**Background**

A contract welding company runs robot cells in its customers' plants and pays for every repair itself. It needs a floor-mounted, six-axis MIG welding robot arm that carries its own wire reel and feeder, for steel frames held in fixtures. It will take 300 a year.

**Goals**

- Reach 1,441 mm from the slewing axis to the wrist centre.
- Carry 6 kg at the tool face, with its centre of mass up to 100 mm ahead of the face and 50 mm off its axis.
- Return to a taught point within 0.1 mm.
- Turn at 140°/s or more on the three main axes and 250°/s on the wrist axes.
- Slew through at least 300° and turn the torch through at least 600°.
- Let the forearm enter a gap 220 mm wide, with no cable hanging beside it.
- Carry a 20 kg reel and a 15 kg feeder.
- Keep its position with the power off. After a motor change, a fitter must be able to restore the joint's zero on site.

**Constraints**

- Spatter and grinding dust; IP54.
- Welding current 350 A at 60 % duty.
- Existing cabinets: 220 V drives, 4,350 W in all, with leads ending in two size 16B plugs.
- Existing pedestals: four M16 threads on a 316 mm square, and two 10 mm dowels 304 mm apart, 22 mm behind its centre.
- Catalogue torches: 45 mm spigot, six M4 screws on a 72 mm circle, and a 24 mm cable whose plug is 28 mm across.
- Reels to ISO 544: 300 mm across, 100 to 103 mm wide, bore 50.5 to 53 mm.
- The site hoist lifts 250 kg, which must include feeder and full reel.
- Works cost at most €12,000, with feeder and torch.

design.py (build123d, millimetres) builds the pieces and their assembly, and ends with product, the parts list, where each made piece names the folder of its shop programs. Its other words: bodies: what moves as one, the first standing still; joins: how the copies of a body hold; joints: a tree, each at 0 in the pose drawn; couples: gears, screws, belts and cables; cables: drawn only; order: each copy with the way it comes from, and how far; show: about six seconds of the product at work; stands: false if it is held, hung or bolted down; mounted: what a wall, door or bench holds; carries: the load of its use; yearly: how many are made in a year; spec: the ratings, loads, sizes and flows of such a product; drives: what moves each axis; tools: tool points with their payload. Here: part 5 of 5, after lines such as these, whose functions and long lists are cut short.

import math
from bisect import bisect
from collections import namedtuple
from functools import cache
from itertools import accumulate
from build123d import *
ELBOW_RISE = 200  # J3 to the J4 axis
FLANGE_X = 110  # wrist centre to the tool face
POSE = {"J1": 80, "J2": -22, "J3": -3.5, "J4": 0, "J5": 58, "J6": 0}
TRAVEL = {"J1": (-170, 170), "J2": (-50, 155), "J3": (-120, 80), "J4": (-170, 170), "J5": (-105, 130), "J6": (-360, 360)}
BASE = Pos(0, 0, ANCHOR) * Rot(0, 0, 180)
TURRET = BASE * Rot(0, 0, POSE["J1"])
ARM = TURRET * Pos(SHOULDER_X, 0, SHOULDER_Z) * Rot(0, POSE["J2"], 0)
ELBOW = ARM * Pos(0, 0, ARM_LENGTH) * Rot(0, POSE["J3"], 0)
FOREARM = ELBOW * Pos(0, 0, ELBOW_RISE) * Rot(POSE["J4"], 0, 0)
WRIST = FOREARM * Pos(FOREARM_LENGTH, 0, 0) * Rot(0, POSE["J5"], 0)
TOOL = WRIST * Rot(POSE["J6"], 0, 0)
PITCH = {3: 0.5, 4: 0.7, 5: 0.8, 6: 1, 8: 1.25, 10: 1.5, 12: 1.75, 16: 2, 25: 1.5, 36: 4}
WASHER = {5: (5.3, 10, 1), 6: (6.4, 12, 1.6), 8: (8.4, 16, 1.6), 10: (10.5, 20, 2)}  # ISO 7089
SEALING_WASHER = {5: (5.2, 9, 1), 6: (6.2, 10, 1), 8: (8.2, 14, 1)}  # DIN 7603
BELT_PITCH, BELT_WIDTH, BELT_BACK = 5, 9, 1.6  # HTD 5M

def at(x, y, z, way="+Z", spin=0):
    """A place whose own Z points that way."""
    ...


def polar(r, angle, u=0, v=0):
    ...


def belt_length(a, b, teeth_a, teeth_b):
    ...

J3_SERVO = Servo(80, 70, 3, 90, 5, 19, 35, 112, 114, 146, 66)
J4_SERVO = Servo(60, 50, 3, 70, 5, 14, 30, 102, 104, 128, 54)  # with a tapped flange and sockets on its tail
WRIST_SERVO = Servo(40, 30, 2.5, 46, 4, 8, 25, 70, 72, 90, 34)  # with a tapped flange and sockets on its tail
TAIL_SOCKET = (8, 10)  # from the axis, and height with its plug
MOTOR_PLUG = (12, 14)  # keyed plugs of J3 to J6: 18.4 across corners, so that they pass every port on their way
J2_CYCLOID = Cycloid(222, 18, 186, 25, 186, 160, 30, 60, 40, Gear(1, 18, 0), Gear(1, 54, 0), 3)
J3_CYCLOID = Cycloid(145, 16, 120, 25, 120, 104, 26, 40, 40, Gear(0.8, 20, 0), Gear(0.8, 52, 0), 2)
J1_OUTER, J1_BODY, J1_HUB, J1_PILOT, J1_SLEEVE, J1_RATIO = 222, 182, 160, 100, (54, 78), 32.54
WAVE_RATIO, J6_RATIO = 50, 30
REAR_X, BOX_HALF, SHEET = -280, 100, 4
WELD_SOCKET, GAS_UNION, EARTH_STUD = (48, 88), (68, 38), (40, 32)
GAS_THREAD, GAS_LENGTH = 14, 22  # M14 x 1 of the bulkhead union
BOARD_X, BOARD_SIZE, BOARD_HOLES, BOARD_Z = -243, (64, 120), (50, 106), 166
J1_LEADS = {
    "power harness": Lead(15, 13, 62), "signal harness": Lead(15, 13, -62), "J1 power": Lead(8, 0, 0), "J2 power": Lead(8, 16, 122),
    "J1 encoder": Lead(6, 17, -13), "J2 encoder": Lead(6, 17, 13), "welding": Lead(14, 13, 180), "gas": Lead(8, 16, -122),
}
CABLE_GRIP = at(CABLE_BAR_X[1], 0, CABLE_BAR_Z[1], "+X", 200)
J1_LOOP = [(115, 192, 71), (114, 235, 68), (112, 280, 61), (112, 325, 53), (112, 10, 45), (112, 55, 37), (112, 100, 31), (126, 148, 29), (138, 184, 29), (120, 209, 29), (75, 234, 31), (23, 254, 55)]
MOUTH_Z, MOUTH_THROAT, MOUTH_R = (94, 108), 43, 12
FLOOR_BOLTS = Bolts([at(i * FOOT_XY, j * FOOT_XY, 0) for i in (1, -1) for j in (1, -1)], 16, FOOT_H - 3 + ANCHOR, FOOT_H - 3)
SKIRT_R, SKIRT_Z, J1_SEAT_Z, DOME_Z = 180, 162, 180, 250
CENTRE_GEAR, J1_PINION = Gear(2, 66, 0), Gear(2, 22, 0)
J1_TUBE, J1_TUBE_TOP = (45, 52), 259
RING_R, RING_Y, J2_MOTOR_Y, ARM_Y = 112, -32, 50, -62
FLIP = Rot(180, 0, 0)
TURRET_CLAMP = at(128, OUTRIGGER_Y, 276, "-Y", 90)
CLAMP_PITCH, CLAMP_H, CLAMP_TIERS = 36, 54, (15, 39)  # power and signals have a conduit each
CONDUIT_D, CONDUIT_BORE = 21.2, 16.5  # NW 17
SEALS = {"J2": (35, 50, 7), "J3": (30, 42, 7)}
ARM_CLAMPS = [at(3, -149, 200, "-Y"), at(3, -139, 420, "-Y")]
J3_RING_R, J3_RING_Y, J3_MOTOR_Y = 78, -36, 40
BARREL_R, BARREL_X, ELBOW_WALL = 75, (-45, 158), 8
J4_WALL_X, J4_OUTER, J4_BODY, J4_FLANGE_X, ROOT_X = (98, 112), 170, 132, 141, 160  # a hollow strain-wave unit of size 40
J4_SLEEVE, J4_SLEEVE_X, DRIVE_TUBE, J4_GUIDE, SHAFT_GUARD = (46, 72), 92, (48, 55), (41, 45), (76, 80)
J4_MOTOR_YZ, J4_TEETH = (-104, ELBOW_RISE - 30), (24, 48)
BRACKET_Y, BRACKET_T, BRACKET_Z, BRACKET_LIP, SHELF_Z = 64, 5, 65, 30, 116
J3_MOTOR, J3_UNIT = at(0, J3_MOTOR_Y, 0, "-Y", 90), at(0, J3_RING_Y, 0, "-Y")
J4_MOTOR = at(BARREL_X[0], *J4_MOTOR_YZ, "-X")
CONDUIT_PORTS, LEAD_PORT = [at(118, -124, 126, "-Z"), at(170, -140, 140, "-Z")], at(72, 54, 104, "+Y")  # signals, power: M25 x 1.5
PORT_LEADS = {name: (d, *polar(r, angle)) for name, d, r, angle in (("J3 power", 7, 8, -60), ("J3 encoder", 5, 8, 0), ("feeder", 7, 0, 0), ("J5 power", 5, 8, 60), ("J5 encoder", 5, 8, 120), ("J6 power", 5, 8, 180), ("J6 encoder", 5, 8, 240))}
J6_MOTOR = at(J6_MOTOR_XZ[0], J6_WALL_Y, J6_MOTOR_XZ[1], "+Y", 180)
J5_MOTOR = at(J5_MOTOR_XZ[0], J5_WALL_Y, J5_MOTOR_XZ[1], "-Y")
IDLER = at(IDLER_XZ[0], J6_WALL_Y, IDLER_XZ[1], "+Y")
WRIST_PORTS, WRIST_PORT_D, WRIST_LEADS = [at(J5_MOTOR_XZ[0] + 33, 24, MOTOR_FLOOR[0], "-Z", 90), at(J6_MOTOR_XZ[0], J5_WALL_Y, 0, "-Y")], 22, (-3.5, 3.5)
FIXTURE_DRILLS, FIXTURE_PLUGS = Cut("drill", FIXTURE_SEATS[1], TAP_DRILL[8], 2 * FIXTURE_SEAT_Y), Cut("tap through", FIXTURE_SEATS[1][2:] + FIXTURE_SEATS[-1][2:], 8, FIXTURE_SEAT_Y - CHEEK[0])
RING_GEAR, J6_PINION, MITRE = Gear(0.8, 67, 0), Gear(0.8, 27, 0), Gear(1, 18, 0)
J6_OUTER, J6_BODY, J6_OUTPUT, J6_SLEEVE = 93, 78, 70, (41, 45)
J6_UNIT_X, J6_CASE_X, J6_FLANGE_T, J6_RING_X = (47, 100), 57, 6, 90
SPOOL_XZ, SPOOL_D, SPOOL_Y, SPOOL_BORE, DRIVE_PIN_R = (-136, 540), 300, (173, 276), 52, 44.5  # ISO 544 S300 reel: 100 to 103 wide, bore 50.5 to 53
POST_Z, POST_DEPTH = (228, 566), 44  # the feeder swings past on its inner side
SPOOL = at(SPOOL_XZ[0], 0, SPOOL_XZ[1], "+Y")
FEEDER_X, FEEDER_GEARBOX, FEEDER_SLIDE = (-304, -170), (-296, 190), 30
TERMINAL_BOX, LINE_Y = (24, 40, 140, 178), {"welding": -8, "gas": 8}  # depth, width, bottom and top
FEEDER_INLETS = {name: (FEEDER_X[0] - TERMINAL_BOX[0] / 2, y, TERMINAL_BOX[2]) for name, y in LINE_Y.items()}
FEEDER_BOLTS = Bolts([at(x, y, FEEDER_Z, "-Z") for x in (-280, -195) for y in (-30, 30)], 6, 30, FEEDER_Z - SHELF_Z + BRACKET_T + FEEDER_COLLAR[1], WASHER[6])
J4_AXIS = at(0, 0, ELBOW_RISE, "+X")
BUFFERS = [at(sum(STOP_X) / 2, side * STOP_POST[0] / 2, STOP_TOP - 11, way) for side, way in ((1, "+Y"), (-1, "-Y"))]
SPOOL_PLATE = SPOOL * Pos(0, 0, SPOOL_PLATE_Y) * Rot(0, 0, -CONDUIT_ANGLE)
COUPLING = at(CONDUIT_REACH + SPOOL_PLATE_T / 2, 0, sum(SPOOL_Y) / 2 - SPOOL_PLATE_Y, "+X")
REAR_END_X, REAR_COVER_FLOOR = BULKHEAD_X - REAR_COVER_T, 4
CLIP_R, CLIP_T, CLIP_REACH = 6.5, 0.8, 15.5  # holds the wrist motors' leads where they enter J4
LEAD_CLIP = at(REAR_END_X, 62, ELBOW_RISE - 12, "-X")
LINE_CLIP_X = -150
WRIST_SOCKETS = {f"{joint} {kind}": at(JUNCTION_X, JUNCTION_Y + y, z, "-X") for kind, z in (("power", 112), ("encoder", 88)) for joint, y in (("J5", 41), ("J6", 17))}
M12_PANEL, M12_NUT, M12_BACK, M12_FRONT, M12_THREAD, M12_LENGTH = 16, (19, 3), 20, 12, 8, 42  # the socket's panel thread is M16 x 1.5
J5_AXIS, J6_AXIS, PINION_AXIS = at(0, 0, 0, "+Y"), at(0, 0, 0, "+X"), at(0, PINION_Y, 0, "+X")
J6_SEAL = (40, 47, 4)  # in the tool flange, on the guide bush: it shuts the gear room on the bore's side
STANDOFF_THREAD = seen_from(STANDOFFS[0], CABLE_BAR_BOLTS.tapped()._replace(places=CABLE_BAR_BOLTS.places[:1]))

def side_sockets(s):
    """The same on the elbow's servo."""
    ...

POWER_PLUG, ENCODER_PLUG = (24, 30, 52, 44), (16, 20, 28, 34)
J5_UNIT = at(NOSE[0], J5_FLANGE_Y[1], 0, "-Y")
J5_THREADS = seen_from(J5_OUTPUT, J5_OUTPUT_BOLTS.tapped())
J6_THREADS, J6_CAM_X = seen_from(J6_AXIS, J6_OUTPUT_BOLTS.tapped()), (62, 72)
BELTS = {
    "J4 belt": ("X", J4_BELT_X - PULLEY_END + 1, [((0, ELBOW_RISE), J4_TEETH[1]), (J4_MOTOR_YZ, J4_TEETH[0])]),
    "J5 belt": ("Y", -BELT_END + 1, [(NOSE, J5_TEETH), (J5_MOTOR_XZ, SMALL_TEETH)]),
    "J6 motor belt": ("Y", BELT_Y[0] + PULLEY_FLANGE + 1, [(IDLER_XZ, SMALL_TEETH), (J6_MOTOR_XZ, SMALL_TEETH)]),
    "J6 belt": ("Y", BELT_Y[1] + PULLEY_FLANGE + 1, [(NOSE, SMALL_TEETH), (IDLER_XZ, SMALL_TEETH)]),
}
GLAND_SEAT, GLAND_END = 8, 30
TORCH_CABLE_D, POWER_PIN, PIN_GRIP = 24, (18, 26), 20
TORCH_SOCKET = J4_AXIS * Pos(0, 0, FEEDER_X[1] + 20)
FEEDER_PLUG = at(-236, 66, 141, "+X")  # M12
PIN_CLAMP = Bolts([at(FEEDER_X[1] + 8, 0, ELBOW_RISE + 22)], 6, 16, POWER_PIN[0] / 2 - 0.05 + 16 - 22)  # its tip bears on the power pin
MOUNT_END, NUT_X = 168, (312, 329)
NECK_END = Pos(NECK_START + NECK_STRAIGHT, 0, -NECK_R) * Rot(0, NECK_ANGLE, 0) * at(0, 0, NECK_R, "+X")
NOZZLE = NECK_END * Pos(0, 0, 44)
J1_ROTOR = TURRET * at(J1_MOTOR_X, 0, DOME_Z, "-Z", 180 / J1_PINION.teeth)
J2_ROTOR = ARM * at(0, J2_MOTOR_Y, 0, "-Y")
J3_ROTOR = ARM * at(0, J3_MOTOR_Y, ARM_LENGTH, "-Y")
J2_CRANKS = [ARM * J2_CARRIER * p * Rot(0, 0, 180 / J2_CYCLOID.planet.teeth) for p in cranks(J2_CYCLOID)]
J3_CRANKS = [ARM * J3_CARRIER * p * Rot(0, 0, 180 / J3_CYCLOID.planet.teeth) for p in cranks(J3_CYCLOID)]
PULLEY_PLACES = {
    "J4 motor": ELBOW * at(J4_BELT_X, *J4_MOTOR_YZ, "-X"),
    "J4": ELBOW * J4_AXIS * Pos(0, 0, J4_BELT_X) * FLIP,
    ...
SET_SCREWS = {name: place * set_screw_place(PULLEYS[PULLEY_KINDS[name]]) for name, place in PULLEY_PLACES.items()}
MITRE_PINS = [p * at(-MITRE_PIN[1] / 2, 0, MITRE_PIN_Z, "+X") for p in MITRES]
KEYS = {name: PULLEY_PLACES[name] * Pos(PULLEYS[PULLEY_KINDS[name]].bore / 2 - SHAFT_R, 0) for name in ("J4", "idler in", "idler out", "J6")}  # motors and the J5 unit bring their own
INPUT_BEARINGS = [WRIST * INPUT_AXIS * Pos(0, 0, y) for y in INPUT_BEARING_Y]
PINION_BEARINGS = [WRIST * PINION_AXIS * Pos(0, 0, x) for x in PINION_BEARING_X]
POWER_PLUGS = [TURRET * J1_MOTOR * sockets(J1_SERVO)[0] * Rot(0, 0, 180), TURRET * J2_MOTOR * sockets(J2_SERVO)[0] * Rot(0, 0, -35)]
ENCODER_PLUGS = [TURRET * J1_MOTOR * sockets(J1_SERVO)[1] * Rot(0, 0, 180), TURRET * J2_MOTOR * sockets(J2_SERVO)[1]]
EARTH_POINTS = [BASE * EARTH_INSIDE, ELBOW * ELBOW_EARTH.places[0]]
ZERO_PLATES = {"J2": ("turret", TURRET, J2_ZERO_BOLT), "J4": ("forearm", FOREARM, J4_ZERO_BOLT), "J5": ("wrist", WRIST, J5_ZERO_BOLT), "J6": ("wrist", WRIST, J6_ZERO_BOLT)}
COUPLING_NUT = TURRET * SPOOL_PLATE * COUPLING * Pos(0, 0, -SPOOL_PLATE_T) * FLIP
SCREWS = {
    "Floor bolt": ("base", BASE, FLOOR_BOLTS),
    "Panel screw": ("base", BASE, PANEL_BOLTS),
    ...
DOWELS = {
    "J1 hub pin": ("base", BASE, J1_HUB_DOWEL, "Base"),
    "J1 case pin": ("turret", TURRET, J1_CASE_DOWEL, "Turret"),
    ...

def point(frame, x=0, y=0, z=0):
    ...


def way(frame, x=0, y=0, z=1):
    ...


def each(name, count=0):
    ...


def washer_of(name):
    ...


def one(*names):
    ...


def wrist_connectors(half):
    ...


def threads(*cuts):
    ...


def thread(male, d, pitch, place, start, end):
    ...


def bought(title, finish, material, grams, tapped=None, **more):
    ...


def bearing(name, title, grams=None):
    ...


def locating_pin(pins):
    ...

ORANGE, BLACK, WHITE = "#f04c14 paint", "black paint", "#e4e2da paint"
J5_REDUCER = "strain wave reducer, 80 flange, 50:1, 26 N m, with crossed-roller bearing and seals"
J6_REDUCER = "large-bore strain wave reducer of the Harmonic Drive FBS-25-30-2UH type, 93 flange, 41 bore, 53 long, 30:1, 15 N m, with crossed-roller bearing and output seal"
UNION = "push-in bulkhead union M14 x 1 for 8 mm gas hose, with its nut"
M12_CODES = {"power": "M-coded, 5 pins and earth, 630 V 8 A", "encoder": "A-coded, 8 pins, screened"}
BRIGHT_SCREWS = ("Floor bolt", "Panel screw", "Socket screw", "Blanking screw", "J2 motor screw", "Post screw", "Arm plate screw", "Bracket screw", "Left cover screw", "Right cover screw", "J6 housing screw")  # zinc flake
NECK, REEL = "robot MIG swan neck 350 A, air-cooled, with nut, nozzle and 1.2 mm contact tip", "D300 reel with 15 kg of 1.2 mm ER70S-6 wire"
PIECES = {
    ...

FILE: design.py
    "J5 circular spline": bought(J5_REDUCER, "steel", "steel", 380),
    "J5 flexspline": bought(J5_REDUCER, "steel", "steel", 220, threads(J5_THREADS)),
    "J5 wave generator": bought(J5_REDUCER, "steel", "steel", 80),
    "J6 circular spline": bought(J6_REDUCER, "steel", "steel", 480),
    "J6 flexspline": bought(J6_REDUCER, "steel", "steel", 590, threads(J6_THREADS)),
    "J6 wave generator": bought(J6_REDUCER, "steel", "steel", 230),
    **bearing("Small", "BEARING 688"), **bearing("Pinion", "BEARING 608"), **bearing("Input", "BEARING 608"),
    **bearing("J4 bearing", "ball bearing 6811-2RS, 55 x 72 x 9", (50, 30)), **bearing("J5 bearing", "ball bearing 6810-2RS, 50 x 65 x 7", (32, 20)),
    "Mitre gear": bought("stock mitre gear, module 1, 18 teeth, hardened teeth, hub drilled for a 3 mm pin", "blackened steel", "steel", 14),
    "Mitre pin": bought("coiled spring pin ISO 8750 3 x 14", "blackened steel", "spring steel", 0.6),
    "Pulley key": bought("parallel key DIN 6885 A 3 x 3 x 10", "steel", "steel", 0.7),
    **{name: bought(f"toothed belt HTD {belt_length(a, b, za, zb)}-5M-{BELT_WIDTH}", "black rubber", "rubber CR", belt_length(a, b, za, zb) // 28) for name, (_, _, ((a, za), (b, zb))) in BELTS.items()},
    **{f"{name} shaft seal": bought(f"shaft seal DIN 3760 {a} x {b} x {c}", "black rubber", "rubber NBR", 12) for name, (a, b, c) in {**SEALS, "J6": J6_SEAL}.items()},
    **{f"{name} O-ring": {"bought": f"ORING {d - 4}x2", "material": "rubber NBR"} for name, d in (("J1", J1_BODY), ("Guide tube", J1_TUBE[1]), ("J2", J2_CYCLOID.spigot), ("J3", J3_CYCLOID.spigot), ("J6", J6_BODY))},
    "V-ring": bought("V-ring seal VA-45", "black rubber", "rubber NBR", 4),
    "Socket": bought("heavy-duty connector 16B, bulkhead housing with coded 40-pin insert and latches, 500 V 16 A", "#3c4250 paint", "aluminium", 190),
    "Plug hood": bought("heavy-duty connector 16B, hood with coded 40-pin insert and M25 gland, 500 V 16 A", "#8d9099 paint", "aluminium", 280),
    "Signal socket": bought("heavy-duty connector 16B, bulkhead housing with coded 72-pin insert and latches, 250 V 10 A", "#3c4250 paint", "aluminium", 190),
    "Signal plug hood": bought("heavy-duty connector 16B, hood with coded 72-pin insert and M25 gland, 250 V 10 A", "#8d9099 paint", "aluminium", 280),
    "Welding socket": bought("welding cable panel socket 35-50, 400 A, insulated", "brass", "brass", 110),
    "Gas union": bought(UNION, "chrome", "brass", 35, [thread(True, GAS_THREAD, 1, Location(), 0, -GAS_LENGTH)]),
    "Gas union nut": bought(UNION, "chrome", "brass", 3, [thread(False, GAS_THREAD, 1, Location(), 0, 4)]),
    "Conduit coupling": bought("wire conduit quick coupling M12", "black plastic", "PA6", 25, [thread(True, 12, PITCH[12], Location(), 0, -12)]),
    "Power plug": bought("keyed angled servo power plug, 6 pins, 250 V 25 A", BLACK, "aluminium", 120, [thread(False, POWER_PLUG[0], 1, Location(), 0, 10)]),
    "Encoder plug": bought("keyed angled encoder plug, 7 pins", "chrome", "zinc", 50, [thread(False, ENCODER_PLUG[0], 1, Location(), 0, 10)]),
    "Conduit clamp": bought("stacking pipe clamp for two NW 17 conduits", "black plastic", "PP", 40),
    "Conduit gland": bought("swivel conduit gland NW 17, M25 x 1.5, IP66", "black plastic", "PA6", 14, [thread(True, 25, PITCH[25], Location(), 0, -8)]),
    "J1 grommet": bought("slit multi-hole cable grommet 45, eight leads", "black rubber", "rubber NBR", 22),
    "Lead grommet": bought("slit multi-hole cable grommet 26, seven leads", "black rubber", "rubber NBR", 7),
    "Forearm grommet": bought("slit multi-hole cable grommet 22, two leads", "black rubber", "rubber NBR", 5),
    "Stop buffer": bought("stop buffer 15 x 8 with M4 stud, 90 Shore A", "black rubber", "rubber NBR", 4, [thread(True, 4, PITCH[4], Location(), 0, -8)]),
    "Board spacer": bought("nylon spacer 3.2 x 6 x 8", "white plastic", "PA6", 0.2),
    "Drag washer": bought("support washer DIN 988 S 20 x 28 x 2", "steel", "steel", 5),
    "Snap ring": bought("snap ring SW 20, circlip for shafts", "blackened steel", "spring steel", 1),
    "Spindle washer": bought("large washer ISO 7093 M10", "zinc steel", "steel", 12),
    "Spool": bought(REEL, "black plastic", "PS", 700, prop=True),
    "Welding wire": bought(REEL, "copper", "steel", 15000, prop=True),
    "Wire feeder": bought("robot wire feeder, four rolls, 24 V 80 W worm gear motor, with gas valve and power-pin socket", BLACK, "aluminium", 4500, threads(FEEDER_BOLTS.tapped(), PIN_CLAMP.tapped(14))),
    "Feeder bush": bought("insulating collar bush for M6, 9 x 11", "white plastic", "PA6-GF30", 1.5),
    "Power pin": bought("power pin 18 mm of the through-arm torch cable, 350 A, with insulated grip", "black plastic", "brass", 70),
    "Torch mount": bought("hollow-wrist torch mount with endless rotary union for current and gas, and shock sensor, 24 V", "aluminium", "aluminium", 1100, [thread(True, 24, 1.5, Location(), NUT_X[0], 322)]),
    "Torch boot": bought("spatter boot for the torch mount", "black rubber", "rubber CR", 110),
    "Neck nut": bought(NECK, "brass", "brass", 55, [thread(False, 24, 1.5, Location(), NUT_X[0], 322)]),
    "Torch neck": bought(NECK, "brass", "brass", 380, [thread(False, 6, 1, NECK_END, 84, 76)]),
    "Nozzle": bought(NECK, "chrome", "copper", 80),
    "Contact tip": bought(NECK, "copper", "copper", 12, [thread(True, 6, 1, Location(), 40, 33)]),
    "Earth lock washer": bought("serrated lock washer DIN 6798 A 6.4", "zinc steel", "spring steel", 0.4),
    "Lead clip": bought("P-clip cable clamp 13 x 12, DIN 3016", "zinc steel", "steel", 6),
    "Welding lead clip": bought("rubber-lined P-clip cable clamp 14 x 12, DIN 3016", "zinc steel", "steel", 7),
    "Gas hose clip": bought("rubber-lined P-clip cable clamp 8 x 12, DIN 3016", "zinc steel", "steel", 5),
    "Standoff": bought("hexagon standoff M6 x 100, male and female", "zinc steel", "steel", 65, [thread(True, 6, PITCH[6], Location(), 0, -6), *threads(STANDOFF_THREAD)]),
    **{f"Wrist {kind} socket": bought(f"M12 panel socket, {pins}", "chrome", "brass", 22, [thread(True, M12_PANEL, 1.5, Location(), 0, M12_FRONT), thread(False, 12, 1, Location(), M12_FRONT, M12_FRONT - M12_THREAD)]) for kind, pins in M12_CODES.items()},
    **{f"Wrist {kind} plug": bought(f"M12 cable plug, {pins}", "black plastic", "PA6", 14, [thread(True, 12, 1, Location(), 0, -M12_THREAD)]) for kind, pins in M12_CODES.items()},
    "Wrist socket nut": bought("lock nut M16 x 1.5 for a panel socket", "chrome", "brass", 3, [thread(False, M12_PANEL, 1.5, Location(), 0, M12_NUT[1])]),
    "J4 case washer": bought("heavy washer DIN 7349 6.4 x 17 x 3, hardened", "blackened steel", "steel", 4.6),
    "Earth lug": bought("ring terminal DIN 46234 6-6", "tin", "copper", 2),
    "Earth washer": {"bought": "ISO7089 M6"}, "Earth nut": {"bought": "ISO4032 M6"}, "Spindle nut": {"bought": "ISO7040 M10"}, "Coupling nut": {"bought": "ISO4035 M12"}, "Tool pin": {"bought": "ISO2338 4x10"}, "Drive pin": {"bought": "ISO2338 8x20"},
    "Forearm plug": {"bought": "ISO4026 M8x10"}, "J4 set screw": {"bought": "ISO4026 M4x6"}, "Pulley set screw": {"bought": "ISO4026 M4x5"},
    **{name: locating_pin(pins) for name, (_, _, pins, _) in DOWELS.items()},
    **{washer_of(name): {"bought": f"ISO7089 M{bolts.m}"} for name, (_, _, bolts) in SCREWS.items() if bolts.washer in WASHER.values()},
    **{washer_of(name): bought(f"copper sealing washer DIN 7603 A {bolts.m} x {bolts.washer[1]}", "copper", "copper", 0.9 if bolts.m == 8 else 0.4) for name, (_, _, bolts) in SCREWS.items() if bolts.washer in SEALING_WASHER.values()},
    # "hosted": the floor bolts go into the user's steel pedestal
    **{name: {"bought": f"ISO4762 M{bolts.m}x{bolts.length}", **({"hosted": True} if bolts is FLOOR_BOLTS else {}), **({"finish": "zinc steel"} if name in BRIGHT_SCREWS else {})} for name, (_, _, bolts) in SCREWS.items()},
}

BODIES = {
    "base": one("Base"),
    "turret": one("Turret", "J1 reducer case", "J1 guide tube", "J1 O-ring", "Guide tube O-ring", "J1 motor", "Motor hood", "J2 reducer case", "J2 O-ring", "J2 shaft seal", "J2 motor", "Conduit clamp", "Spool post", "Post foot", "Spool arm", "Conduit coupling", "Coupling nut", "Guard disc", "Guard band", "Spool spindle", "Drag washer", "Snap ring", "Drag spring", "Spindle washer", "Spindle nut", "J1 grommet") + each("Power plug", 2) + each("Encoder plug", 2),
    "lower arm": one("Lower arm", "J2 reducer output", "J3 reducer output", "Shoulder cap", "Elbow cap", "Arm plate", "Conduit clamp-2", "Conduit clamp-3"),
    "elbow": one("Elbow housing", "J3 reducer case", "J3 O-ring", "J3 shaft seal", "J3 motor", "Hatch", "Shaft guard", "Lead grommet", "J4 circular spline", "Bulkhead", "Earth lock washer-2", "Earth lug-2", "J4 bearing outer ring", "J4 motor", "J4 belt", "Rear cover", "Lead clip", "Feeder bracket", "Wire feeder", "Feeder insulator", "Power pin", "Welding lead clip", "Gas hose clip", "Junction plate") + each("Conduit gland", 2) + each("Feeder bush", 4) + wrist_connectors("socket") + wrist_connectors("plug") + each("Wrist socket nut", 4),
    "forearm": one("Forearm", "J4 flexspline", "J4 guide tube", "V-ring", "Left cover", "Right cover", "J5 belt", "J6 motor belt", "J6 belt", "Idler seat", "J5 circular spline", "J5 bearing outer ring") + each("Motor plate", 2) + each("Wrist motor", 2) + each("Small outer ring", 2) + each("Forearm grommet", 2) + each("Forearm plug", 4),
    "wrist": one("Wrist housing", "J5 flexspline", "J5 bearing inner ring", "Trunnion", "Gear cap", "Bearing spacer", "Guide bush", "J6 housing", "J6 circular spline", "J6 O-ring") + each("Pinion outer ring", 2) + each("Input outer ring", 2),
    "flange": one("Tool flange", "J6 flexspline", "J6 shaft seal", "Tool pin", "Insulator", "Torch mount", "Torch boot", "Neck nut", "Torch neck", "Nozzle", "Contact tip"),
    "spool": one("Spool hub", "Drive pin", "Spool", "Welding wire", "Spool cap"),
    "J1 input": one("J1 reducer input", "Centre gear"),
    "J1 rotor": one("J1 rotor", "J1 pinion"),
    **{name: [copy] for joint, count in (("J2", 3), ("J3", 2)) for name, copy in zip((f"{joint} crank {k + 1}" for k in range(count)), each(f"{joint} crank gear", count))},
    "J2 rotor": one("J2 rotor", "J2 pinion"),
    "J3 rotor": one("J3 rotor", "J3 pinion"),
    "J4 input": one("J4 wave generator", "Drive tube", "J4 bearing inner ring", "J4 pulley", "Pulley key", "J4 set screw-2"),
    "J4 rotor": one("J4 rotor", "J4 motor pulley", "J4 set screw"),
    "J5 input": one("J5 wave generator", "J5 pulley", "Pulley set screw-2"),
    "J5 rotor": one("Wrist rotor", "Small pulley", "Pulley set screw"),
    "J6 wave": one("J6 wave generator", "Ring gear"),
    "J6 pinion": one("J6 pinion", "Mitre gear-2", "Mitre pin-2") + each("Pinion inner ring", 2),
    "J6 input": one("J6 input shaft", "Mitre gear", "Mitre pin", "Small pulley-5", "Pulley key-4", "Pulley set screw-6") + each("Input inner ring", 2),
    "J6 idler": one("Idler shaft", "Small pulley-3", "Small pulley-4", "Pulley key-2", "Pulley key-3", "Pulley set screw-4", "Pulley set screw-5") + each("Small inner ring", 2),
    "J6 rotor": one("Wrist rotor-2", "Small pulley-2", "Pulley set screw-3"),
}
for screw_name, (body, _, bolt_set) in SCREWS.items():
    BODIES[body] += each(screw_name) + (each(washer_of(screw_name), len(bolt_set.places)) if any(bolt_set.washer) else [])
for pin_name, (body, _, pin_set, _) in DOWELS.items():
    BODIES[body] += each(pin_name, len(pin_set.places))
for plate_name, (body, _, _) in zip(each("Zero plate", len(ZERO_PLATES)), ZERO_PLATES.values()):
    BODIES[body].append(plate_name)


def hinge(name, parent, child, place, **more):
    limits = {"range": [end - POSE[name] for end in TRAVEL[name]]} if name in TRAVEL else {}
    return {"name": name, "type": "hinge", "on": parent, "moves": child, "at": point(place), "axis": way(place), **limits, **more}


def spinner(name, parent, place):
    return hinge(name, parent, name, place)


JOINTS = [
    hinge("J1", "base", "turret", TURRET * Pos(0, 0, J1_SEAT_Z)),
    hinge("J2", "turret", "lower arm", ARM * at(0, RING_Y, 0, "+Y")),
    hinge("J3", "lower arm", "elbow", ELBOW * at(0, J3_RING_Y, 0, "+Y")),
    hinge("J4", "elbow", "forearm", FOREARM * at(J4_FLANGE_X, 0, 0, "+X")),
    hinge("J5", "forearm", "wrist", WRIST * J5_AXIS),
    hinge("J6", "wrist", "flange", TOOL * at(J6_RING_X, 0, 0, "+X")),
    hinge("spool", "turret", "spool", TURRET * SPOOL * Pos(0, 0, SPOOL_Y[0]), holds_by=one("Drag washer", "Spool hub")),
    spinner("J1 input", "turret", TURRET * Pos(0, 0, J1_SEAT_Z)),
    spinner("J1 rotor", "turret", J1_ROTOR * FLIP),
    *(spinner(f"J2 crank {k + 1}", "lower arm", p * FLIP) for k, p in enumerate(J2_CRANKS)),
    spinner("J2 rotor", "turret", J2_ROTOR * FLIP),
    *(spinner(f"J3 crank {k + 1}", "lower arm", p * FLIP) for k, p in enumerate(J3_CRANKS)),
    spinner("J3 rotor", "elbow", J3_ROTOR * FLIP),
    spinner("J4 input", "elbow", ELBOW * J4_AXIS * Pos(0, 0, J4_SLEEVE_X)),
    spinner("J4 rotor", "elbow", ELBOW * J4_MOTOR * FLIP),
    spinner("J5 input", "forearm", FOREARM * J5_UNIT * FLIP),
    spinner("J5 rotor", "forearm", FOREARM * J5_MOTOR * FLIP),
    spinner("J6 wave", "wrist", WRIST * J6_AXIS * Pos(0, 0, J6_CASE_X)),
    spinner("J6 pinion", "wrist", PINION_BEARINGS[0]),
    spinner("J6 input", "wrist", INPUT_BEARINGS[0]),
    spinner("J6 idler", "forearm", FOREARM * IDLER),
    spinner("J6 rotor", "forearm", FOREARM * J6_MOTOR),
]


def couple(follows, drive, follower, driver, **more):
    return {"follows": follows, "drive": drive, "between": one(follower, driver), **more}


def cycloid_ratio(c):
    return 1 + c.pins * c.planet.teeth / c.pinion.teeth


COUPLES = [
    couple("J1 input", "J1", "J1 reducer input", "J1 reducer case", ratio=J1_RATIO, unit=True),
    couple("J1 rotor", "J1 input", "J1 pinion", "Centre gear", ratio=-CENTRE_GEAR.teeth / J1_PINION.teeth),
    *(couple(f"J2 crank {k + 1}", "J2", f"J2 crank gear-{k + 1}", "J2 reducer output", ratio=-J2_CYCLOID.pins, unit=True) for k in range(J2_CYCLOID.planets)),
    couple("J2 rotor", "J2", "J2 pinion", "J2 crank gear", ratio=cycloid_ratio(J2_CYCLOID), planet=True),
    *(couple(f"J3 crank {k + 1}", "J3", f"J3 crank gear-{k + 1}", "J3 reducer case", ratio=J3_CYCLOID.pins, unit=True) for k in range(J3_CYCLOID.planets)),
    couple("J3 rotor", "J3", "J3 pinion", "J3 crank gear", ratio=-cycloid_ratio(J3_CYCLOID), planet=True),
    couple("J4 input", "J4", "J4 wave generator", "J4 flexspline", ratio=-WAVE_RATIO, unit=True),
    couple("J4 rotor", "J4 input", "J4 motor pulley", "J4 pulley", belt="J4 belt-1"),
    couple("J5 input", "J5", "J5 wave generator", "J5 flexspline", ratio=-WAVE_RATIO, unit=True),
    couple("J5 rotor", "J5 input", "Small pulley", "J5 pulley", belt="J5 belt-1"),
    couple("J6 wave", "J6", "J6 wave generator", "J6 flexspline", ratio=-J6_RATIO, unit=True),
    couple("J6 pinion", "J6 wave", "J6 pinion", "Ring gear", ratio=-RING_GEAR.teeth / J6_PINION.teeth),
    couple("J6 input", "J6 pinion", "Mitre gear", "Mitre gear-2", ratio=-1),
    # The last pulley turns on the J5 axis, so J5 turns the flange by 1/74.4 too, which the controller takes out; the couples leave that out
    couple("J6 idler", "J6 input", "Small pulley-3", "Small pulley-5", belt="J6 belt-1"),
    couple("J6 rotor", "J6 idler", "Small pulley-2", "Small pulley-4", belt="J6 motor belt-1"),
]

# Rated torque is the motor's, times the ratio, times 0.85 (cycloidal, gears) or 0.7 (strain wave); peak is what motor and reducer both allow
# The J4 unit is chosen for its bore and runs at a third of its rating, so its drag counts in full: (1.27 N m x 2 x 0.97 - 1.4 N m) x 50 x 0.85 = 45 N m
DRIVES = [
    {"joint": "J1", "by": one("J1 motor", "J1 rotor"), "rated": 415, "peak": 1200, "speed": 171, "brake": True},  # 97.6:1
    {"joint": "J2", "by": one("J2 motor", "J2 rotor"), "rated": 740, "peak": 1960, "speed": 160, "brake": True},  # 121:1
    {"joint": "J3", "by": one("J3 motor", "J3 rotor"), "rated": 214, "peak": 610, "speed": 171, "brake": True},  # 105:1
    {"joint": "J4", "by": one("J4 motor", "J4 rotor"), "rated": 44, "peak": 130, "speed": 294, "brake": True},  # 100:1
    {"joint": "J5", "by": one("Wrist motor", "Wrist rotor"), "rated": 22, "peak": 44, "speed": 294, "brake": True},  # 100:1
    {"joint": "J6", "by": one("Wrist motor-2", "Wrist rotor-2"), "rated": 14, "peak": 25, "speed": 427, "brake": True, "with": "J5"},  # 74.4:1
]

JOINS = [[*one(a, b), how] for a, b, how in [
    ("Plug hood", "Socket", "snap"), ("Signal plug hood", "Signal socket", "snap"),  # lever latches
    ("J1 guide tube", "Turret", "press"), ("J2 shaft seal", "Turret", "press"), ("J3 shaft seal", "Elbow housing", "press"), ("J6 shaft seal", "Tool flange", "press"),
    ("Post foot", "Spool post", "weld"), ("Guard band", "Guard disc", "glue"),
    ("J4 guide tube", "Forearm", "glue"), ("Bearing spacer", "Wrist housing", "glue"), ("Shaft guard", "Elbow housing", "glue"),  # retaining compound, as on the bearing rings that slide home
    ("V-ring", "J4 guide tube", "press"),
    ("J1 grommet", "J1 guide tube", "press"), ("J1 grommet-2", "Cable bar", "clamp"), ("Lead grommet", "Elbow housing", "press"), *((copy, "Forearm", "press") for copy in each("Forearm grommet", 2)),
    ("J4 bearing outer ring", "Bulkhead", "press"), ("J4 bearing inner ring", "Drive tube", "glue"),
    ("J5 bearing outer ring", "Forearm", "glue"), ("J5 bearing inner ring", "Trunnion", "press"),
    *((copy, seat, "press") for ring, seat in (("Small outer", "Idler seat"), ("Small inner", "Idler shaft"), ("Input outer", "Trunnion"), ("Input inner", "J6 input shaft"), ("Pinion inner", "J6 pinion")) for copy in each(f"{ring} ring", 2)),
    *((copy, "Wrist housing", "glue") for copy in each("Pinion outer ring", 2)),
    ("Mitre pin", "J6 input shaft", "press"), ("Mitre pin-2", "J6 pinion", "press"), ("Ring gear", "J6 wave generator", "press"), ("Drive pin", "Spool hub", "press"),
    *((copy, holder, "press") for name, (_, _, pins, holder) in DOWELS.items() for copy in each(name, len(pins.places))),
    ("Gear cap", "Wrist housing", "press"), ("Guide bush", "Wrist housing", "press"), ("Tool pin", "Tool flange", "press"), ("Torch boot", "Torch mount", "press"),
]]


def put(names, frame=None, travel=0, *direction):
    names = one(*names.split(", ")) if isinstance(names, str) and names[0] != "@" else [names] if isinstance(names, str) else names
    return {"put": names, **({"from": way(frame, *direction), "travel": travel} if frame is not None else {})}


def put_along(names, frame, *moves):
    return {"put": names, "path": [[travel * v for v in way(frame, *heading)] for travel, heading in moves]}


def drive(name, further=5):
    _, frame, bolts = SCREWS[name]
    return put(each(name), frame * bolts.heads[0], bolts.length + further)


def with_washers(name):
    _, frame, bolts = SCREWS[name]
    return [put(each(washer_of(name), len(bolts.places)), frame * bolts.heads[0], 10)] * any(bolts.washer) + [drive(name)]


def pinned(name):
    _, frame, pins, _ = DOWELS[name]
    return put(each(name, len(pins.places)), frame * pins.places[0], 60)


def group(name, *steps):
    return {"group": name, "steps": list(steps)}


def rings(name, k=1):
    return f"{name} outer ring-{k}, {name} inner ring-{k}"


def stretched(name):  # belts and rubber rings are slipped on by hand
    return {"put": one(name), "in_place": "wound"}


def pulley_steps(name, copy, screw):
    keyed = [put(f"Pulley key-{k + 1}", KEYS[shaft], 6, *AHEAD) for k, shaft in enumerate(KEYS) if shaft == name]
    return [*keyed, put(copy, PULLEY_PLACES[name], 30), put(screw, SET_SCREWS[name], 30)]


def geared_motor(joint, place):
    return group(f"{joint} drive", put(f"{joint} motor, {joint} rotor"), put(f"{joint} pinion", place, 40), *with_washers(f"{joint} pinion screw"))


def wrist_motor(joint, k, pulley_screw):
    place = FOREARM * (J5_MOTOR if joint == "J5" else J6_MOTOR)
    steps = [put(f"Wrist motor-{k}, Wrist rotor-{k}"), put(f"Motor plate-{k}", place, 30), drive(f"{joint} motor screw"), *pulley_steps(f"{joint} motor", f"Small pulley-{k}", pulley_screw)]
    return [group(f"{joint} drive", *steps), put(f"@{joint} drive", place, 130), drive(f"{joint} plate screw")]


LEFT, RIGHT, AHEAD, BACK, UP, DOWN = (0, 1, 0), (0, -1, 0), (1, 0, 0), (-1, 0, 0), (0, 0, 1), (0, 0, -1)
ORDER = [
    group("base", put("Base"), pinned("J1 hub pin"), *with_washers("J1 drain screw"), *with_washers("Blanking screw"), put("Bell mouth", BASE, 70)), put("@base"),
    group("panel", put("Connector plate"), put("Socket, Signal socket", BASE, 30, *BACK), drive("Socket screw"), put("Welding socket", BASE, 30, *BACK), drive("Welding socket screw"), put("Gas union", BASE, 30, *BACK), put("Gas union nut", BASE, 25, *AHEAD), put("Earth washer", BASE, 10, *BACK), drive("Earth screw"),
          *(put(name, BASE, 20, *AHEAD) for name in ("Earth lock washer", "Earth lug", "Earth nut", each("Standoff", 2), "Cable bar")), drive("Cable bar screw"), put("J1 grommet-2", BASE, 40), put("Cable cap", BASE, 40), drive("Cable cap screw")),
    group("J1 gearing", put("J1 reducer hub, J1 reducer case, J1 reducer input"), stretched("J1 O-ring"), put("Centre gear", TURRET, 20), drive("Centre gear screw")),
    group("turret", put("Turret"), pinned("J1 case pin"), pinned("J2 case pin"), put("J1 guide tube", TURRET, 110, *DOWN), stretched("Guide tube O-ring"), put("@J1 gearing", TURRET, 130, *DOWN), drive("J1 case screw")),
    group("stop", put("J1 stop"), *(put(buffer, BASE * p, 15) for buffer, p in zip(each("Stop buffer", 2), BUFFERS))), put("@stop", BASE, 30), drive("Stop screw", 30),
    put("@turret", BASE, 70), drive("J1 hub screw"), put("J1 grommet", TURRET, 25),
    put("@panel", BASE, 130, *BACK), drive("Panel screw"), put("Loop tray", BASE, 15, *DOWN), drive("Tray screw"),
    put(each("Board spacer", 4), BASE, 10), put("Battery board", BASE, 10), drive("Board screw"), put("Battery box", BASE, 50), put("Battery lid", BASE, 10), drive("Battery lid screw"),
    geared_motor("J1", J1_ROTOR), put("@J1 drive", TURRET, 70), drive("J1 motor screw"), *with_washers("J1 grease screw"), put("Motor hood", TURRET, 200), drive("Hood screw"),
    group("J2 gearing", put(one("J2 reducer case", "J2 reducer output") + each("J2 crank gear", 3)), stretched("J2 O-ring")),
    put("@J2 gearing", TURRET, 70, *RIGHT), drive("J2 case screw"), put("J2 shaft seal", TURRET, 30, *LEFT), *with_washers("J2 grease screw"),
    geared_motor("J2", J2_ROTOR), put("@J2 drive", TURRET, 140, *LEFT), drive("J2 motor screw"),
    *(put(f"{name}-{k + 1}", p, 15) for name, places in (("Power plug", POWER_PLUGS), ("Encoder plug", ENCODER_PLUGS)) for k, p in enumerate(places)),
    put("Conduit clamp", TURRET, 20, *RIGHT), drive("Turret clamp screw"),
    group("lower arm", put("Lower arm"), pinned("J2 output pin"), pinned("J3 output pin")),
    put("@lower arm", ARM, 40, *RIGHT), *with_washers("J2 output screw"), put("Shoulder cap", ARM, 10, *RIGHT), drive("Shoulder cap screw"),
    put("Arm plate", ARM, 10, *LEFT), drive("Arm plate screw"), put("Conduit clamp-2, Conduit clamp-3", ARM, 10, *RIGHT), drive("Arm clamp screw"),
    group("J3 gearing", put(one("J3 reducer case", "J3 reducer output") + each("J3 crank gear", 2)), stretched("J3 O-ring")),
    geared_motor("J3", J3_ROTOR),
    group("elbow", put("Elbow housing"), pinned("J3 case pin"), pinned("J4 case pin"), pinned("Bulkhead pin"), put("Shaft guard", ELBOW, 210, *AHEAD),
          put("@J3 gearing", ELBOW, 60, *RIGHT), drive("J3 case screw"), put("J3 shaft seal", ELBOW, 50, *LEFT), *with_washers("J3 grease screw"), *with_washers("J3 drain screw"), put("@J3 drive", ELBOW, 110, *LEFT), drive("J3 motor screw"),
          put(each("Conduit gland", 2), ELBOW, 20, *DOWN), put("Lead grommet", ELBOW, 30, *LEFT)),
    put("@elbow", ELBOW, 30, *LEFT), *with_washers("J3 output screw"), put("Elbow cap", ARM, 10, *RIGHT), drive("Elbow cap screw"),
    group("J4 gearing", put("J4 circular spline, J4 flexspline, J4 wave generator"), put("Drive tube", ELBOW, 20, *BACK), drive("Drive tube screw")),
    group("forearm", put("Forearm"), pinned("J4 output pin"), pinned("J5 case pin"), *(put(copy, FOREARM * p, 30) for copy, p in zip(each("Forearm grommet", 2) + each("Forearm plug", 4), WRIST_PORTS + FIXTURE_PLUGS.places)),
          put("J4 guide tube", FOREARM, 30, *BACK), put("@J4 gearing", FOREARM, 260, *BACK), drive("Forearm screw")),
    put("@forearm", FOREARM, 260, *AHEAD), *with_washers("J4 case screw"),
    group("bulkhead", put("Bulkhead"), put(rings("J4 bearing"), ELBOW, 15, *AHEAD), put("J4 motor, J4 rotor", ELBOW, 40, *AHEAD), drive("J4 motor screw")),
    put("@bulkhead", ELBOW, 146, *BACK), drive("Bulkhead screw"), *pulley_steps("J4", "J4 pulley", "J4 set screw-2"), *pulley_steps("J4 motor", "J4 motor pulley", "J4 set screw"), stretched("J4 belt"),
    stretched("V-ring"), put("Rear cover", ELBOW, 40, *BACK), drive("Rear cover screw"),
    put("Earth lock washer-2", ELBOW, 70, *RIGHT), put_along(["Earth lug-2"], ELBOW, (35, RIGHT), (15, BACK), (40, RIGHT)), drive("Elbow earth screw", 60),
    put("Hatch", ELBOW, 10, *RIGHT), drive("Hatch screw"),
    group("wrist", put("Wrist housing"), pinned("J5 output pin"), pinned("J6 case pin"), put("Guide bush", WRIST, 45, *AHEAD)),
    put("@wrist", WRIST, 110, *AHEAD), put("J5 circular spline, J5 flexspline, J5 wave generator", FOREARM, 45, *RIGHT), drive("J5 case screw"), drive("J5 output screw", 110),
    put("Gear cap", WRIST, 55, *LEFT),
    group("J6 pinion", put("J6 pinion"), put(rings("Pinion", 2), WRIST, 60, *BACK), put("Bearing spacer", WRIST, 50, *BACK), put(rings("Pinion"), WRIST, 30, *BACK), put("Mitre gear-2", WRIST, 20, *BACK), put("Mitre pin-2", MITRE_PINS[1], 20)),
    put("@J6 pinion", WRIST, 75, *AHEAD),
    group("J6 gearing", put("J6 circular spline, J6 flexspline, J6 wave generator"), put("Ring gear", WRIST, 15, *BACK), stretched("J6 O-ring")),
    put("@J6 gearing", WRIST, 65, *AHEAD), drive("J6 case screw", 20), put("J6 housing", WRIST, 40, *AHEAD), drive("J6 housing screw"),
    group("flange", put("Tool flange"), put("J6 shaft seal", TOOL, 15, *BACK), pinned("J6 output pin"), put("Tool pin", TOOL, 10, *AHEAD)),
    put("@flange", WRIST, 20, *AHEAD), drive("J6 output screw"), *with_washers("Wrist grease screw"),
    group("input shaft", put("J6 input shaft"), put("Mitre gear", WRIST, 20, *RIGHT), put("Mitre pin", MITRE_PINS[0], 20), put(rings("Input"), WRIST, 40, *LEFT)),
    group("trunnion", put("Trunnion"), put(rings("J5 bearing"), WRIST, 25, *RIGHT), put("@input shaft", WRIST, 45, *RIGHT), put(rings("Input", 2), WRIST, 25, *LEFT)),
    put("@trunnion", WRIST, 35, *LEFT), drive("Trunnion screw"), *pulley_steps("J6", "Small pulley-5", "Pulley set screw-6"),
    group("idler shaft", put("Idler shaft"), put(rings("Small"), FOREARM, 60, *LEFT)),
    group("idler", put("Idler seat"), put("@idler shaft", FOREARM, 60, *RIGHT), put(rings("Small", 2), FOREARM, 40, *LEFT), *pulley_steps("idler in", "Small pulley-4", "Pulley set screw-4")),
    put("@idler", FOREARM, 50, *LEFT), drive("Idler screw", 25),
    *wrist_motor("J6", 2, "Pulley set screw-3"), stretched("J6 motor belt"), *pulley_steps("idler out", "Small pulley-3", "Pulley set screw-5"), stretched("J6 belt"),
    *wrist_motor("J5", 1, "Pulley set screw"), *pulley_steps("J5", "J5 pulley", "Pulley set screw-2"), stretched("J5 belt"),
    put("Left cover", FOREARM, 25, *LEFT), drive("Left cover screw"), put("Right cover", FOREARM, 25, *RIGHT), drive("Right cover screw"),
    put("Insulator", TOOL, 15, *AHEAD), drive("Insulator screw"), pinned("Torch pin"), put("Torch mount", TOOL, 15, *AHEAD), drive("Torch screw"), put("Torch boot", TOOL, 150, *AHEAD), put("Torch neck, Neck nut, Nozzle, Contact tip", TOOL, 30, *AHEAD),
    group("feeder", put("Feeder bracket"), put("Feeder insulator", ELBOW, 20), put("Wire feeder", ELBOW, 20), put(each("Feeder bush", 4), ELBOW, 20, *DOWN), *with_washers("Feeder screw"),
          put("Welding lead clip, Gas hose clip", ELBOW, 20, *DOWN), drive("Line clip screw"), put("Junction plate", ELBOW, 40, *LEFT), drive("Junction screw")),
    put("@feeder", ELBOW, 200, *LEFT), drive("Bracket screw"), put("Lead clip", ELBOW, 40, *LEFT), drive("Lead clip screw"), put("Power pin", ELBOW, 30, *AHEAD), drive("Power pin screw"),
    put_along(wrist_connectors("socket"), ELBOW, (15, AHEAD), (60, LEFT)), put(each("Wrist socket nut", 4), ELBOW, 15, *BACK), put(wrist_connectors("plug"), ELBOW, 15, *BACK),
    *(step for k, (joint, (_, frame, bolt)) in enumerate(ZERO_PLATES.items()) for step in (put(f"Zero plate-{k + 1}", frame * bolt.places[0], 4), drive(f"{joint} zero screw"))),
    group("post", put("Spool post"), put("Post foot", TURRET, 50, *RIGHT)),
    group("hub", put("Spool hub"), put("Drive pin", TURRET, 20, *LEFT)),
    group("spool stand", put("Spool arm"), put("@post", TURRET, 15, *RIGHT), *with_washers("Spool arm screw"), put("Conduit coupling", TURRET * SPOOL_PLATE * COUPLING, 15), put("Coupling nut", COUPLING_NUT, 15),
          put("Guard disc", TURRET, 120, *LEFT), *with_washers("Guard screw"), put("Guard band", TURRET, 20, *LEFT), put("Spool spindle", TURRET, 20, *LEFT), drive("Spindle screw"), put("@hub", TURRET, 110, *LEFT),
          put("Drag washer", TURRET, 50, *LEFT), {"put": one("Snap ring"), "in_place": "opened"}, *(put(name, TURRET, 50, *LEFT) for name in ("Drag spring", "Spindle washer", "Spindle nut"))),
    put("@spool stand", TURRET, 60, *LEFT), drive("Post foot screw", POST_Z[1] - DOME_Z), *with_washers("Post screw"), put("Spool, Welding wire", TURRET, 110, *LEFT), put("Spool cap", TURRET, 30, *LEFT),
    *({"put": [bolt], "path": [[0, 0, 58], [120 * v for v in way(BASE, 0, p.position.Y, 0)]]} for bolt, p in zip(each("Floor bolt"), FLOOR_BOLTS.places)),
    put("Plug hood, Signal plug hood", BASE, 20, *BACK),
]

FRAMES = {"base": BASE, "turret": TURRET, "lower arm": ARM, "elbow": ELBOW, "forearm": FOREARM, "wrist": WRIST, "flange": TOOL}
BEND = 3.2  # a cable's bend radius, in diameters


def via(body, spot, heading):
    return [body, point(FRAMES[body], *spot), way(FRAMES[body], *heading)]


def run(body, d, *path, bend=BEND):
    """A cable along straight lines, bent round the corners between them."""
    spots, r = [Vector(*p) for p in path], bend * d
    out = [via(body, spots[0], spots[1] - spots[0])]
    for a, b, c in zip(spots, spots[1:], spots[2:]):
        u, v = (b - a).normalized(), (c - b).normalized()
        turn, inward = math.radians(u.get_angle(v)), v - u * v.dot(u)
        start, steps = b - u * r * math.tan(turn / 2), math.ceil(turn / 0.55)
        for angle in (turn * k / steps for k in range(steps + 1) if turn > 0.001):
            ahead, aside = u * math.cos(angle) + inward.normalized() * math.sin(angle), inward.normalized() * r * (1 - math.cos(angle))
            out.append(via(body, start + u * r * math.sin(angle) + aside, ahead))
    out.append(via(body, spots[-1], spots[-1] - spots[-2]))
    return [p for p, q in zip(out, out[1:]) if math.dist(p[1], q[1]) > d / 2] + out[-1:]


def into(body, plug, sizes):
    """The end of a lead in an angled plug."""
    return [body, point(plug, sizes[3], 0, sizes[2] - 2), way(plug, *BACK)]


def cable(d, finish, *through):
    return {"d": d, "finish": finish, "through": list(through)}


def jog(body, d, start, end):
    """A cable along X that steps aside in two bends, and then goes straight on."""
    a, b, r = Vector(start), Vector(end), BEND * d
    aside = Vector(0, b.Y - a.Y, b.Z - a.Z)
    turn = math.acos(max(1 - aside.length / (2 * r), 0))
    corner = r * math.tan(turn / 2)
    return run(body, d, a, a + (corner, 0, 0), a + aside + (2 * r * math.sin(turn) - corner, 0, 0), b)


@cache
def loop_sections(count=28):
    """Places across the J1 loop, from the lower grommet to the guide tube; the turret's turn is spread evenly over them."""
    middle = Edge.make_spline([CABLE_GRIP.position, *((*polar(r, angle), z) for r, angle, z in J1_LOOP), (0, 0, MOUTH_Z[1])], [AHEAD, UP], scale=False)
    planes = [Plane(CABLE_GRIP)]
    for k in range(1, count + 1):
        along, across = middle % (k / count), planes[-1].x_dir
        planes.append(Plane(middle @ (k / count), x_dir=across - along * across.dot(along), z_dir=along))
    twist = (POSE["J1"] - math.degrees(math.atan2(planes[-1].x_dir.Y, planes[-1].x_dir.X)) + 180) % 360 - 180
    return [plane.location * Rot(0, 0, twist * k / count) for k, plane in enumerate(planes)]


def through_j1(name, start):
    """From the back of the panel through the lower grommet, once round the tray, and up the guide tube to the upper grommet."""
    d, r, angle = J1_LEADS[name]
    spots = [(place * Pos(*polar(r, angle))).position for place in loop_sections()]
    headings = [AHEAD, *(after - before for before, after in zip(spots, spots[2:])), UP]
    return [*jog("base", d, start, spots[0])[:-1], *(via("base", *step) for step in zip(spots, headings)), via("turret", above_j1(name), UP)]


def above_j1(name, z=J1_TUBE_TOP + 4):
    return (*polar(J1_LEADS[name].r, J1_LEADS[name].angle), z)


def in_clamp(body, clamp, tier, heading):
    """Both ends of a conduit's seat in a clamp."""
    middle = (clamp * Pos(0, 0, CLAMP_TIERS[tier])).position
    return [via(body, middle + Vector(heading) * reach, heading) for reach in (-14, 14)]


def harness(name, start, tier, top, x):
    """A sheathed bundle of leads, from its socket to the mouth of its conduit, on which a shrink sleeve seals it."""
    _, y, z = (TURRET_CLAMP * Pos(0, 0, CLAMP_TIERS[tier])).position
    arch = run("turret", J1_LEADS[name].d, above_j1(name), above_j1(name, top), (x, y, z), (TURRET_CLAMP.position.X - 14, y, z))
    return cable(J1_LEADS[name].d, "black rubber", *through_j1(name, start), *arch[1:])


def conduit(tier):
    """From the turret's clamp round the shoulder, up the lower arm and round the elbow to its gland."""
    out, gland = CLAMP_TIERS[tier] - CLAMP_TIERS[0], CONDUIT_PORTS[tier]
    bow = [[((13, -205, -55), (0.6, -0.45, 0.7)), ((104, -182, 14), (0.45, 0.8, 0.4))], [((18, -238, -52), (0.65, -0.55, 0.55)), ((165, -202, 18), (0.4, 0.85, 0.4))]][tier]
    shoulder = [via("turret", (200, -193 - out, 298), (0.8, 0.04, 0.6)), via("turret", (314, -176 - out, 485), (-0.35, 0.06, 0.9))]
    elbow = [*(via("elbow", *spot) for spot in bow), *(via("elbow", (gland * Pos(0, 0, z)).position, UP) for z in (GLAND_END, GLAND_SEAT))]
    return cable(CONDUIT_D, "black rubber", *in_clamp("turret", TURRET_CLAMP, tier, AHEAD), *shoulder, *(end for clamp in ARM_CLAMPS for end in in_clamp("lower arm", clamp, tier, UP)), *elbow)


def to_feeder(name, x, y):
    """Up behind the J3 ring, back under the shelf through its clip, and in a bight up to the feeder's terminal box."""
    d, inlet, clip_y = J1_LEADS[name].d, FEEDER_INLETS[name], LINE_Y[name]
    clip_z, bight_z = SHELF_Z - BRACKET_T - CLIP_T - d / 2, SHELF_Z - 46
    under = [(-96, 10), (-96, clip_z), (LINE_CLIP_X - 25, clip_z), (-245, bight_z), (inlet[0], bight_z)]
    return [via("elbow", (x, y, -95), (-0.15, 0, 1)), *run("elbow", d, *((u, clip_y, v) for u, v in under), inlet)]


def from_gland(power, u=0, v=0):
    """From the end of a conduit up into the elbow; u, v is the lead's place in the bundle."""
    x, y, z = (CONDUIT_PORTS[power] * Pos(0, 0, GLAND_SEAT)).position
    return [(x + u, y + v, z), (x + u, y + v, (170 if power else 153) + u)]


def to_grommet(name, out):
    """Across the elbow, behind and under the J4 motor's plugs, and out by the lead grommet."""
    (_, u, v), (x, _, z), power = PORT_LEADS[name], LEAD_PORT.position, "power" in name
    across = [(108 + u / 2, -112, 160 + v / 2) if power else (97 + u / 2, -92, 147 + v / 2), (x + 4 + u, -40, 146 + v)]
    return [*from_gland(power, u / 2, v / 2), *across, (x + u, 6, z + v), (x + u, out, z + v)]


def lead(name, out, *path):
    d = PORT_LEADS[name][0]
    return cable(d, "black rubber", *run("elbow", d, *to_grommet(name, out), *path))


def to_junction(name):
    x, y, z = (WRIST_SOCKETS[name] * Pos(0, 0, -M12_BACK)).position
    return lead(name, y, (x + 30, y, z), (x, y, z))


def wrist_lead(joint, k):
    """From its plug behind the elbow through the clip, the guide tube and a grommet to the motor's plug."""
    side, port, motor = (1, WRIST_PORTS[0], J5_MOTOR) if joint == "J5" else (-1, WRIST_PORTS[1], J6_MOTOR)
    clip_x, clip_z = REAR_END_X - CLIP_R - CLIP_T + 2.6 * side, LEAD_CLIP.position.Z + CLIP_REACH + 2.6 - 5.2 * k
    v, w = polar(16.5, (90 - 35 * side) * (1 - 2 * k))
    start, hole = (WRIST_SOCKETS[f"{joint} {('power', 'encoder')[k]}"] * Pos(0, 0, M12_FRONT + M12_LENGTH)).position, (port * Pos(WRIST_LEADS[k], 0)).position
    behind = [start, start - (24 + 20 * k, 0, 0), (clip_x, 98 + 5 * side - 8 * k, clip_z), (clip_x, 52, clip_z), (-106 + 3 * side, v, ELBOW_RISE + (1.15 - 0.1 * side) * w), (-60, v, ELBOW_RISE + w)]
    x, y, z = motor.position + (TAIL_SOCKET[0] * (2 * k - 1), side * (WRIST_SERVO.length + TAIL_SOCKET[1] / 2), 0)
    if joint == "J5":
        angled = [(hole.X, hole.Y, z), (x + MOTOR_PLUG[0] / 2, y, z)] if k else [(hole.X, hole.Y, z + 24), (x, y, z + 24), (x, y, z + MOTOR_PLUG[1] / 2)]
        ahead = [(236, hole.Y, 0), (hole.X, hole.Y, 0), *angled]
    else:
        ahead = [(236, 6 * k - 24, 0), (hole.X, 6 * k - 24, 0), (hole.X, -83, 0), (x, -83, z), (x, y - TAIL_SOCKET[1] / 2, z)]
    return cable(5, "black rubber", *run("elbow", 5, *behind), *run("forearm", 5, (190, v, w), (205, v, w), *ahead))


SOCKET_BACK, J4_TAIL_X = REAR_X - SHEET + 16, BARREL_X[0] + J4_SERVO.length + TAIL_SOCKET[1]
J4_PLUGS = [(J4_MOTOR_YZ[0] + side * TAIL_SOCKET[0], J4_MOTOR_YZ[1]) for side in (-1, 1)]
J3_PLUGS = [(J3_MOTOR * place).position + (MOTOR_PLUG[0] / 2, 0, TAIL_SOCKET[1] / 2) for place in side_sockets(J3_SERVO)]
# Rails, all from the controller cabinet: 220 V three-phase drive outputs on the 16 A socket (J1 6 A, J2 7.5 A, J3 4 A, J4 2.8 A, J5 and J6 1.1 A; three times that at peak, so J1 and J2 have two pins a phase),
# with 24 V 3 A for the six brakes; 5 V 1 A for the six encoders and 24 V 4 A for feeder, gas valve and shock sensor on the signal socket; 3.6 V from the battery board to the encoders.
# Each motor has its own drive and brake output in the cabinet, where the stop buttons and the gate switch open a safety contactor that cuts all drives and drops the brakes.
# Each motor has a power lead (three phases, earth and a brake pair) and a screened encoder lead (three pairs of 0.14 mm2), of thin-wall ETFE robot wire:
# the power cores of J1 and J2 are 1.5 mm2 (2.0 across), of J3 0.75 mm2 (1.6), of J4 0.5 mm2 (1.3), and of J5 and J6 0.34 mm2 (1.2). Those of J3 to J6 go up the arm in two harnesses, power and signals, each filling under 55 % of its conduit.
# Base and elbow have an earth stud; each motor lead's earth core bonds the link that the motor is screwed to. The cabinet's breaker and drives guard the motors against overload.
# Welding current (350 A, 60 %, 50 mm2) and shielding gas pass from the panel through J1 to the feeder, and on through the torch cable; the work lead returns it outside the robot. There is no fan.
# All that passes J1 is torsion-rated for 180 degrees a metre, and is held only by the two grommets. Between them 1.0 to 1.2 m lies free, so J1's 170 degrees come to under 170 a metre.
# The arm's harnesses are made up on the bench, with their conduits and swivel glands threaded on before the plugs; their other ends are crimped contacts, which click into the base's inserts.
# A free loop beside the turret pays out the welding lines as the arm reaches.
CABLES = [
    harness("signal harness", (SOCKET_BACK, -52, 84), 0, 335, 66), conduit(0),
    harness("power harness", (SOCKET_BACK, 0, 54), 1, 372, 52), conduit(1),
    cable(8, "#e07820 rubber", *through_j1("J1 power", (SOCKET_BACK, -2, 72)), via("turret", (-6, -36, 352), (-0.2, -1, 0.1)), *(via("turret", (x, -70, 352), BACK) for x in (-38, -179)), into("turret", POWER_PLUGS[0], POWER_PLUG)),  # J1 power and brake
    cable(6, "black rubber", *through_j1("J1 encoder", (SOCKET_BACK, -58, 68)), via("turret", (30, -8, 350), (0, -0.1, 1)), via("turret", (6, -50, 400), (-1, -0.8, 0.5)), *(via("turret", (x, -66, 410), BACK) for x in (-38, -140)), into("turret", ENCODER_PLUGS[0], ENCODER_PLUG)),  # J1 encoder
    cable(8, "#e07820 rubber", *through_j1("J2 power", (SOCKET_BACK, 10, 64)), via("turret", (10, 70, 370), (0.2, 0.6, 1)), via("turret", (78, 170, 520), (0.5, 0.3, 1)), into("turret", POWER_PLUGS[1], POWER_PLUG)),  # J2 power and brake
    cable(6, "black rubber", *through_j1("J2 encoder", (SOCKET_BACK, -58, 60)), via("turret", (14, 75, 345), (0.2, 0.8, 1)), via("turret", (70, 195, 490), (0.6, 0.3, 0.7)), into("turret", ENCODER_PLUGS[1], ENCODER_PLUG)),  # J2 encoder
    cable(14, "#d0284c rubber", *through_j1("welding", (REAR_X - SHEET + 22, *WELD_SOCKET)), *run("turret", 14, above_j1("welding"), above_j1("welding", 325), (-24, -215, 305), (-24, -215, 425), (-24, 10, 440), (-40, -4, 560))[1:],
          via("turret", (-66, -18, 730), (-0.1, 0, 1)), *to_feeder("welding", -74, -22)),  # welding current
    cable(8, "#1870c0 rubber", *through_j1("gas", (REAR_X - SHEET + GAS_LENGTH, *GAS_UNION)), *run("turret", 8, above_j1("gas"), above_j1("gas", 304), (-24, -232, 288), (-24, -232, 440), (-24, -10, 456), (-60, -10, 540))[1:],
          via("turret", (-56, 2, 700), (0.1, 0, 1)), *to_feeder("gas", -62, -8)),  # shielding gas
    cable(4, "red rubber", *run("base", 4, (BOARD_X, 0, BOARD_Z), (BOARD_X, 0, 130), (BOARD_X, 64, 126), (-215, 64, 120), (-220, -58, 112), (SOCKET_BACK, -58, 112))),  # battery to the encoder lines, with slack for drawing the panel out
    cable(4, "#9ab020 rubber", *run("base", 4, (REAR_X + 3.7, 24, 32), (REAR_X + 3.7, 10, 32), (-246, 10, 27), (-246, -14, 44), (SOCKET_BACK, -14, 44))),  # protective earth
    cable(4, "#9ab020 rubber", *run("elbow", 4, *from_gland(True, 4), (138, -126, 178)), ["elbow", point(EARTH_POINTS[1], -16, 0, 3.7), way(EARTH_POINTS[1], *AHEAD)]),  # earth of the elbow
    cable(5, "black rubber", *run("elbow", 5, *from_gland(True), (116, *J4_PLUGS[0]), (J4_TAIL_X, *J4_PLUGS[0]))),  # J4 power and brake
    cable(5, "black rubber", *run("elbow", 5, *from_gland(False, 4, 2), (114, *J4_PLUGS[1]), (J4_TAIL_X, *J4_PLUGS[1]))),  # J4 encoder
    lead("J3 power", J3_PLUGS[0].Y, J3_PLUGS[0] + (60, 0, 0), J3_PLUGS[0]),
    lead("J3 encoder", 130, J3_PLUGS[1] + (44, 0, 0), J3_PLUGS[1]),
    lead("feeder", 96, (-40, 96, 134), (-110, 72, 139), (-170, 66, 141), (FEEDER_PLUG * Pos(0, 0, M12_LENGTH)).position),  # with gas valve and shock sensor
    *(to_junction(name) for name in WRIST_SOCKETS),
    *(wrist_lead(joint, k) for joint in ("J5", "J6") for k in (0, 1)),
    # The torch cable, with liner, gas and shock sensor lead. Its bow in the fork pays out as J5 bends, and the union in the torch mount takes J6's turn
    cable(TORCH_CABLE_D, "black rubber", via("elbow", (TORCH_SOCKET * Pos(0, 0, PIN_GRIP)).position, AHEAD), via("forearm", (190, 0, 0), AHEAD), via("forearm", (310, 0, -14), AHEAD), via("forearm", (470, 0, 34), (1, 0, 1.5)),
          via("forearm", (560, 0, 84), AHEAD), via("forearm", (640, 0, 40), (1, 0, -1.6)), via("wrist", (36, 0, 0), AHEAD), via("flange", (215, 0, 0), AHEAD)),
    cable(11, "black rubber", ["turret", point(TURRET * SPOOL_PLATE * COUPLING, 0, 0, 40), way(TURRET * SPOOL_PLATE * COUPLING)], via("turret", (-650, 190, 830), (-1, -0.1, 0.3)), via("turret", (-900, 195, 755), (-0.85, 0, -0.55)), via("turret", (-1140, 185, 480), (-0.2, -0.1, -1)),
          via("turret", (-980, 150, 328), (1, -0.1, 0)), via("turret", (-720, 110, 480), (0.5, -0.15, 0.85)), via("elbow", (-632, 55, 62), (0.55, -0.2, 0.8)), via("elbow", (FEEDER_X[0] - 22, 0, ELBOW_RISE), AHEAD)),  # wire conduit
    cable(1.2, "copper", ["turret", point(TURRET * SPOOL_PLATE, *polar(141.7, 54), COUPLING.position.Z), way(TURRET * SPOOL_PLATE, *polar(1, 54 - 90), 0)], ["turret", point(TURRET * SPOOL_PLATE * COUPLING, 0, 0, -12), way(TURRET * SPOOL_PLATE * COUPLING)]),  # welding wire
]

product = {
    "name": "Six-axis MIG welding robot",
    "yearly": 300,
    "pieces": PIECES,
    "bodies": BODIES,
    "joins": JOINS,
    "joints": JOINTS,
    "couples": COUPLES,
    "drives": DRIVES,
    "tools": [{"on": "Tool flange-1", "at": point(TOOL, FLANGE_X), "payload_kg": 6}],
    "carries": [{"on": one("Spool hub"), "newtons": 200}, {"on": one("Feeder bracket"), "newtons": 150}],
    "cables": CABLES,
    "order": ORDER,
    "stands": False,
    "mounted": one("Base") + each("Floor bolt"),
    "show": [
        {"move": {"J1": -85, "J2": 30, "J3": 5, "J4": 0, "J5": -10, "J6": 0}, "seconds": 1.5},
        {"move": {"J1": -105, "J2": 58, "J3": 4, "J4": 35, "J5": -35, "J6": -60}, "seconds": 1.2},
        {"move": {"J1": -55, "J2": 58, "J3": 4, "J4": -35, "J5": -35, "J6": 60, "spool": 120}, "seconds": 2.2, "steady": True},
        {"move": {"J1": 70, "J2": 10, "J3": -25, "J4": 0, "J5": 20, "J6": 300}, "seconds": 1.6},
        {"move": {"J1": 0, "J2": 0, "J3": 0, "J5": 0, "J6": 0}, "seconds": 1.2},
    ],
    "spec": {"grams": 201000, "volts": 220, "watts": 4350, "ip": 54,
             "flows": [{"of": "argon", "bar": 1, "in": point(TOOL, 260), "out": point(TOOL * NOZZLE, 6.5, 0, 58), "bore": 2}]},
}
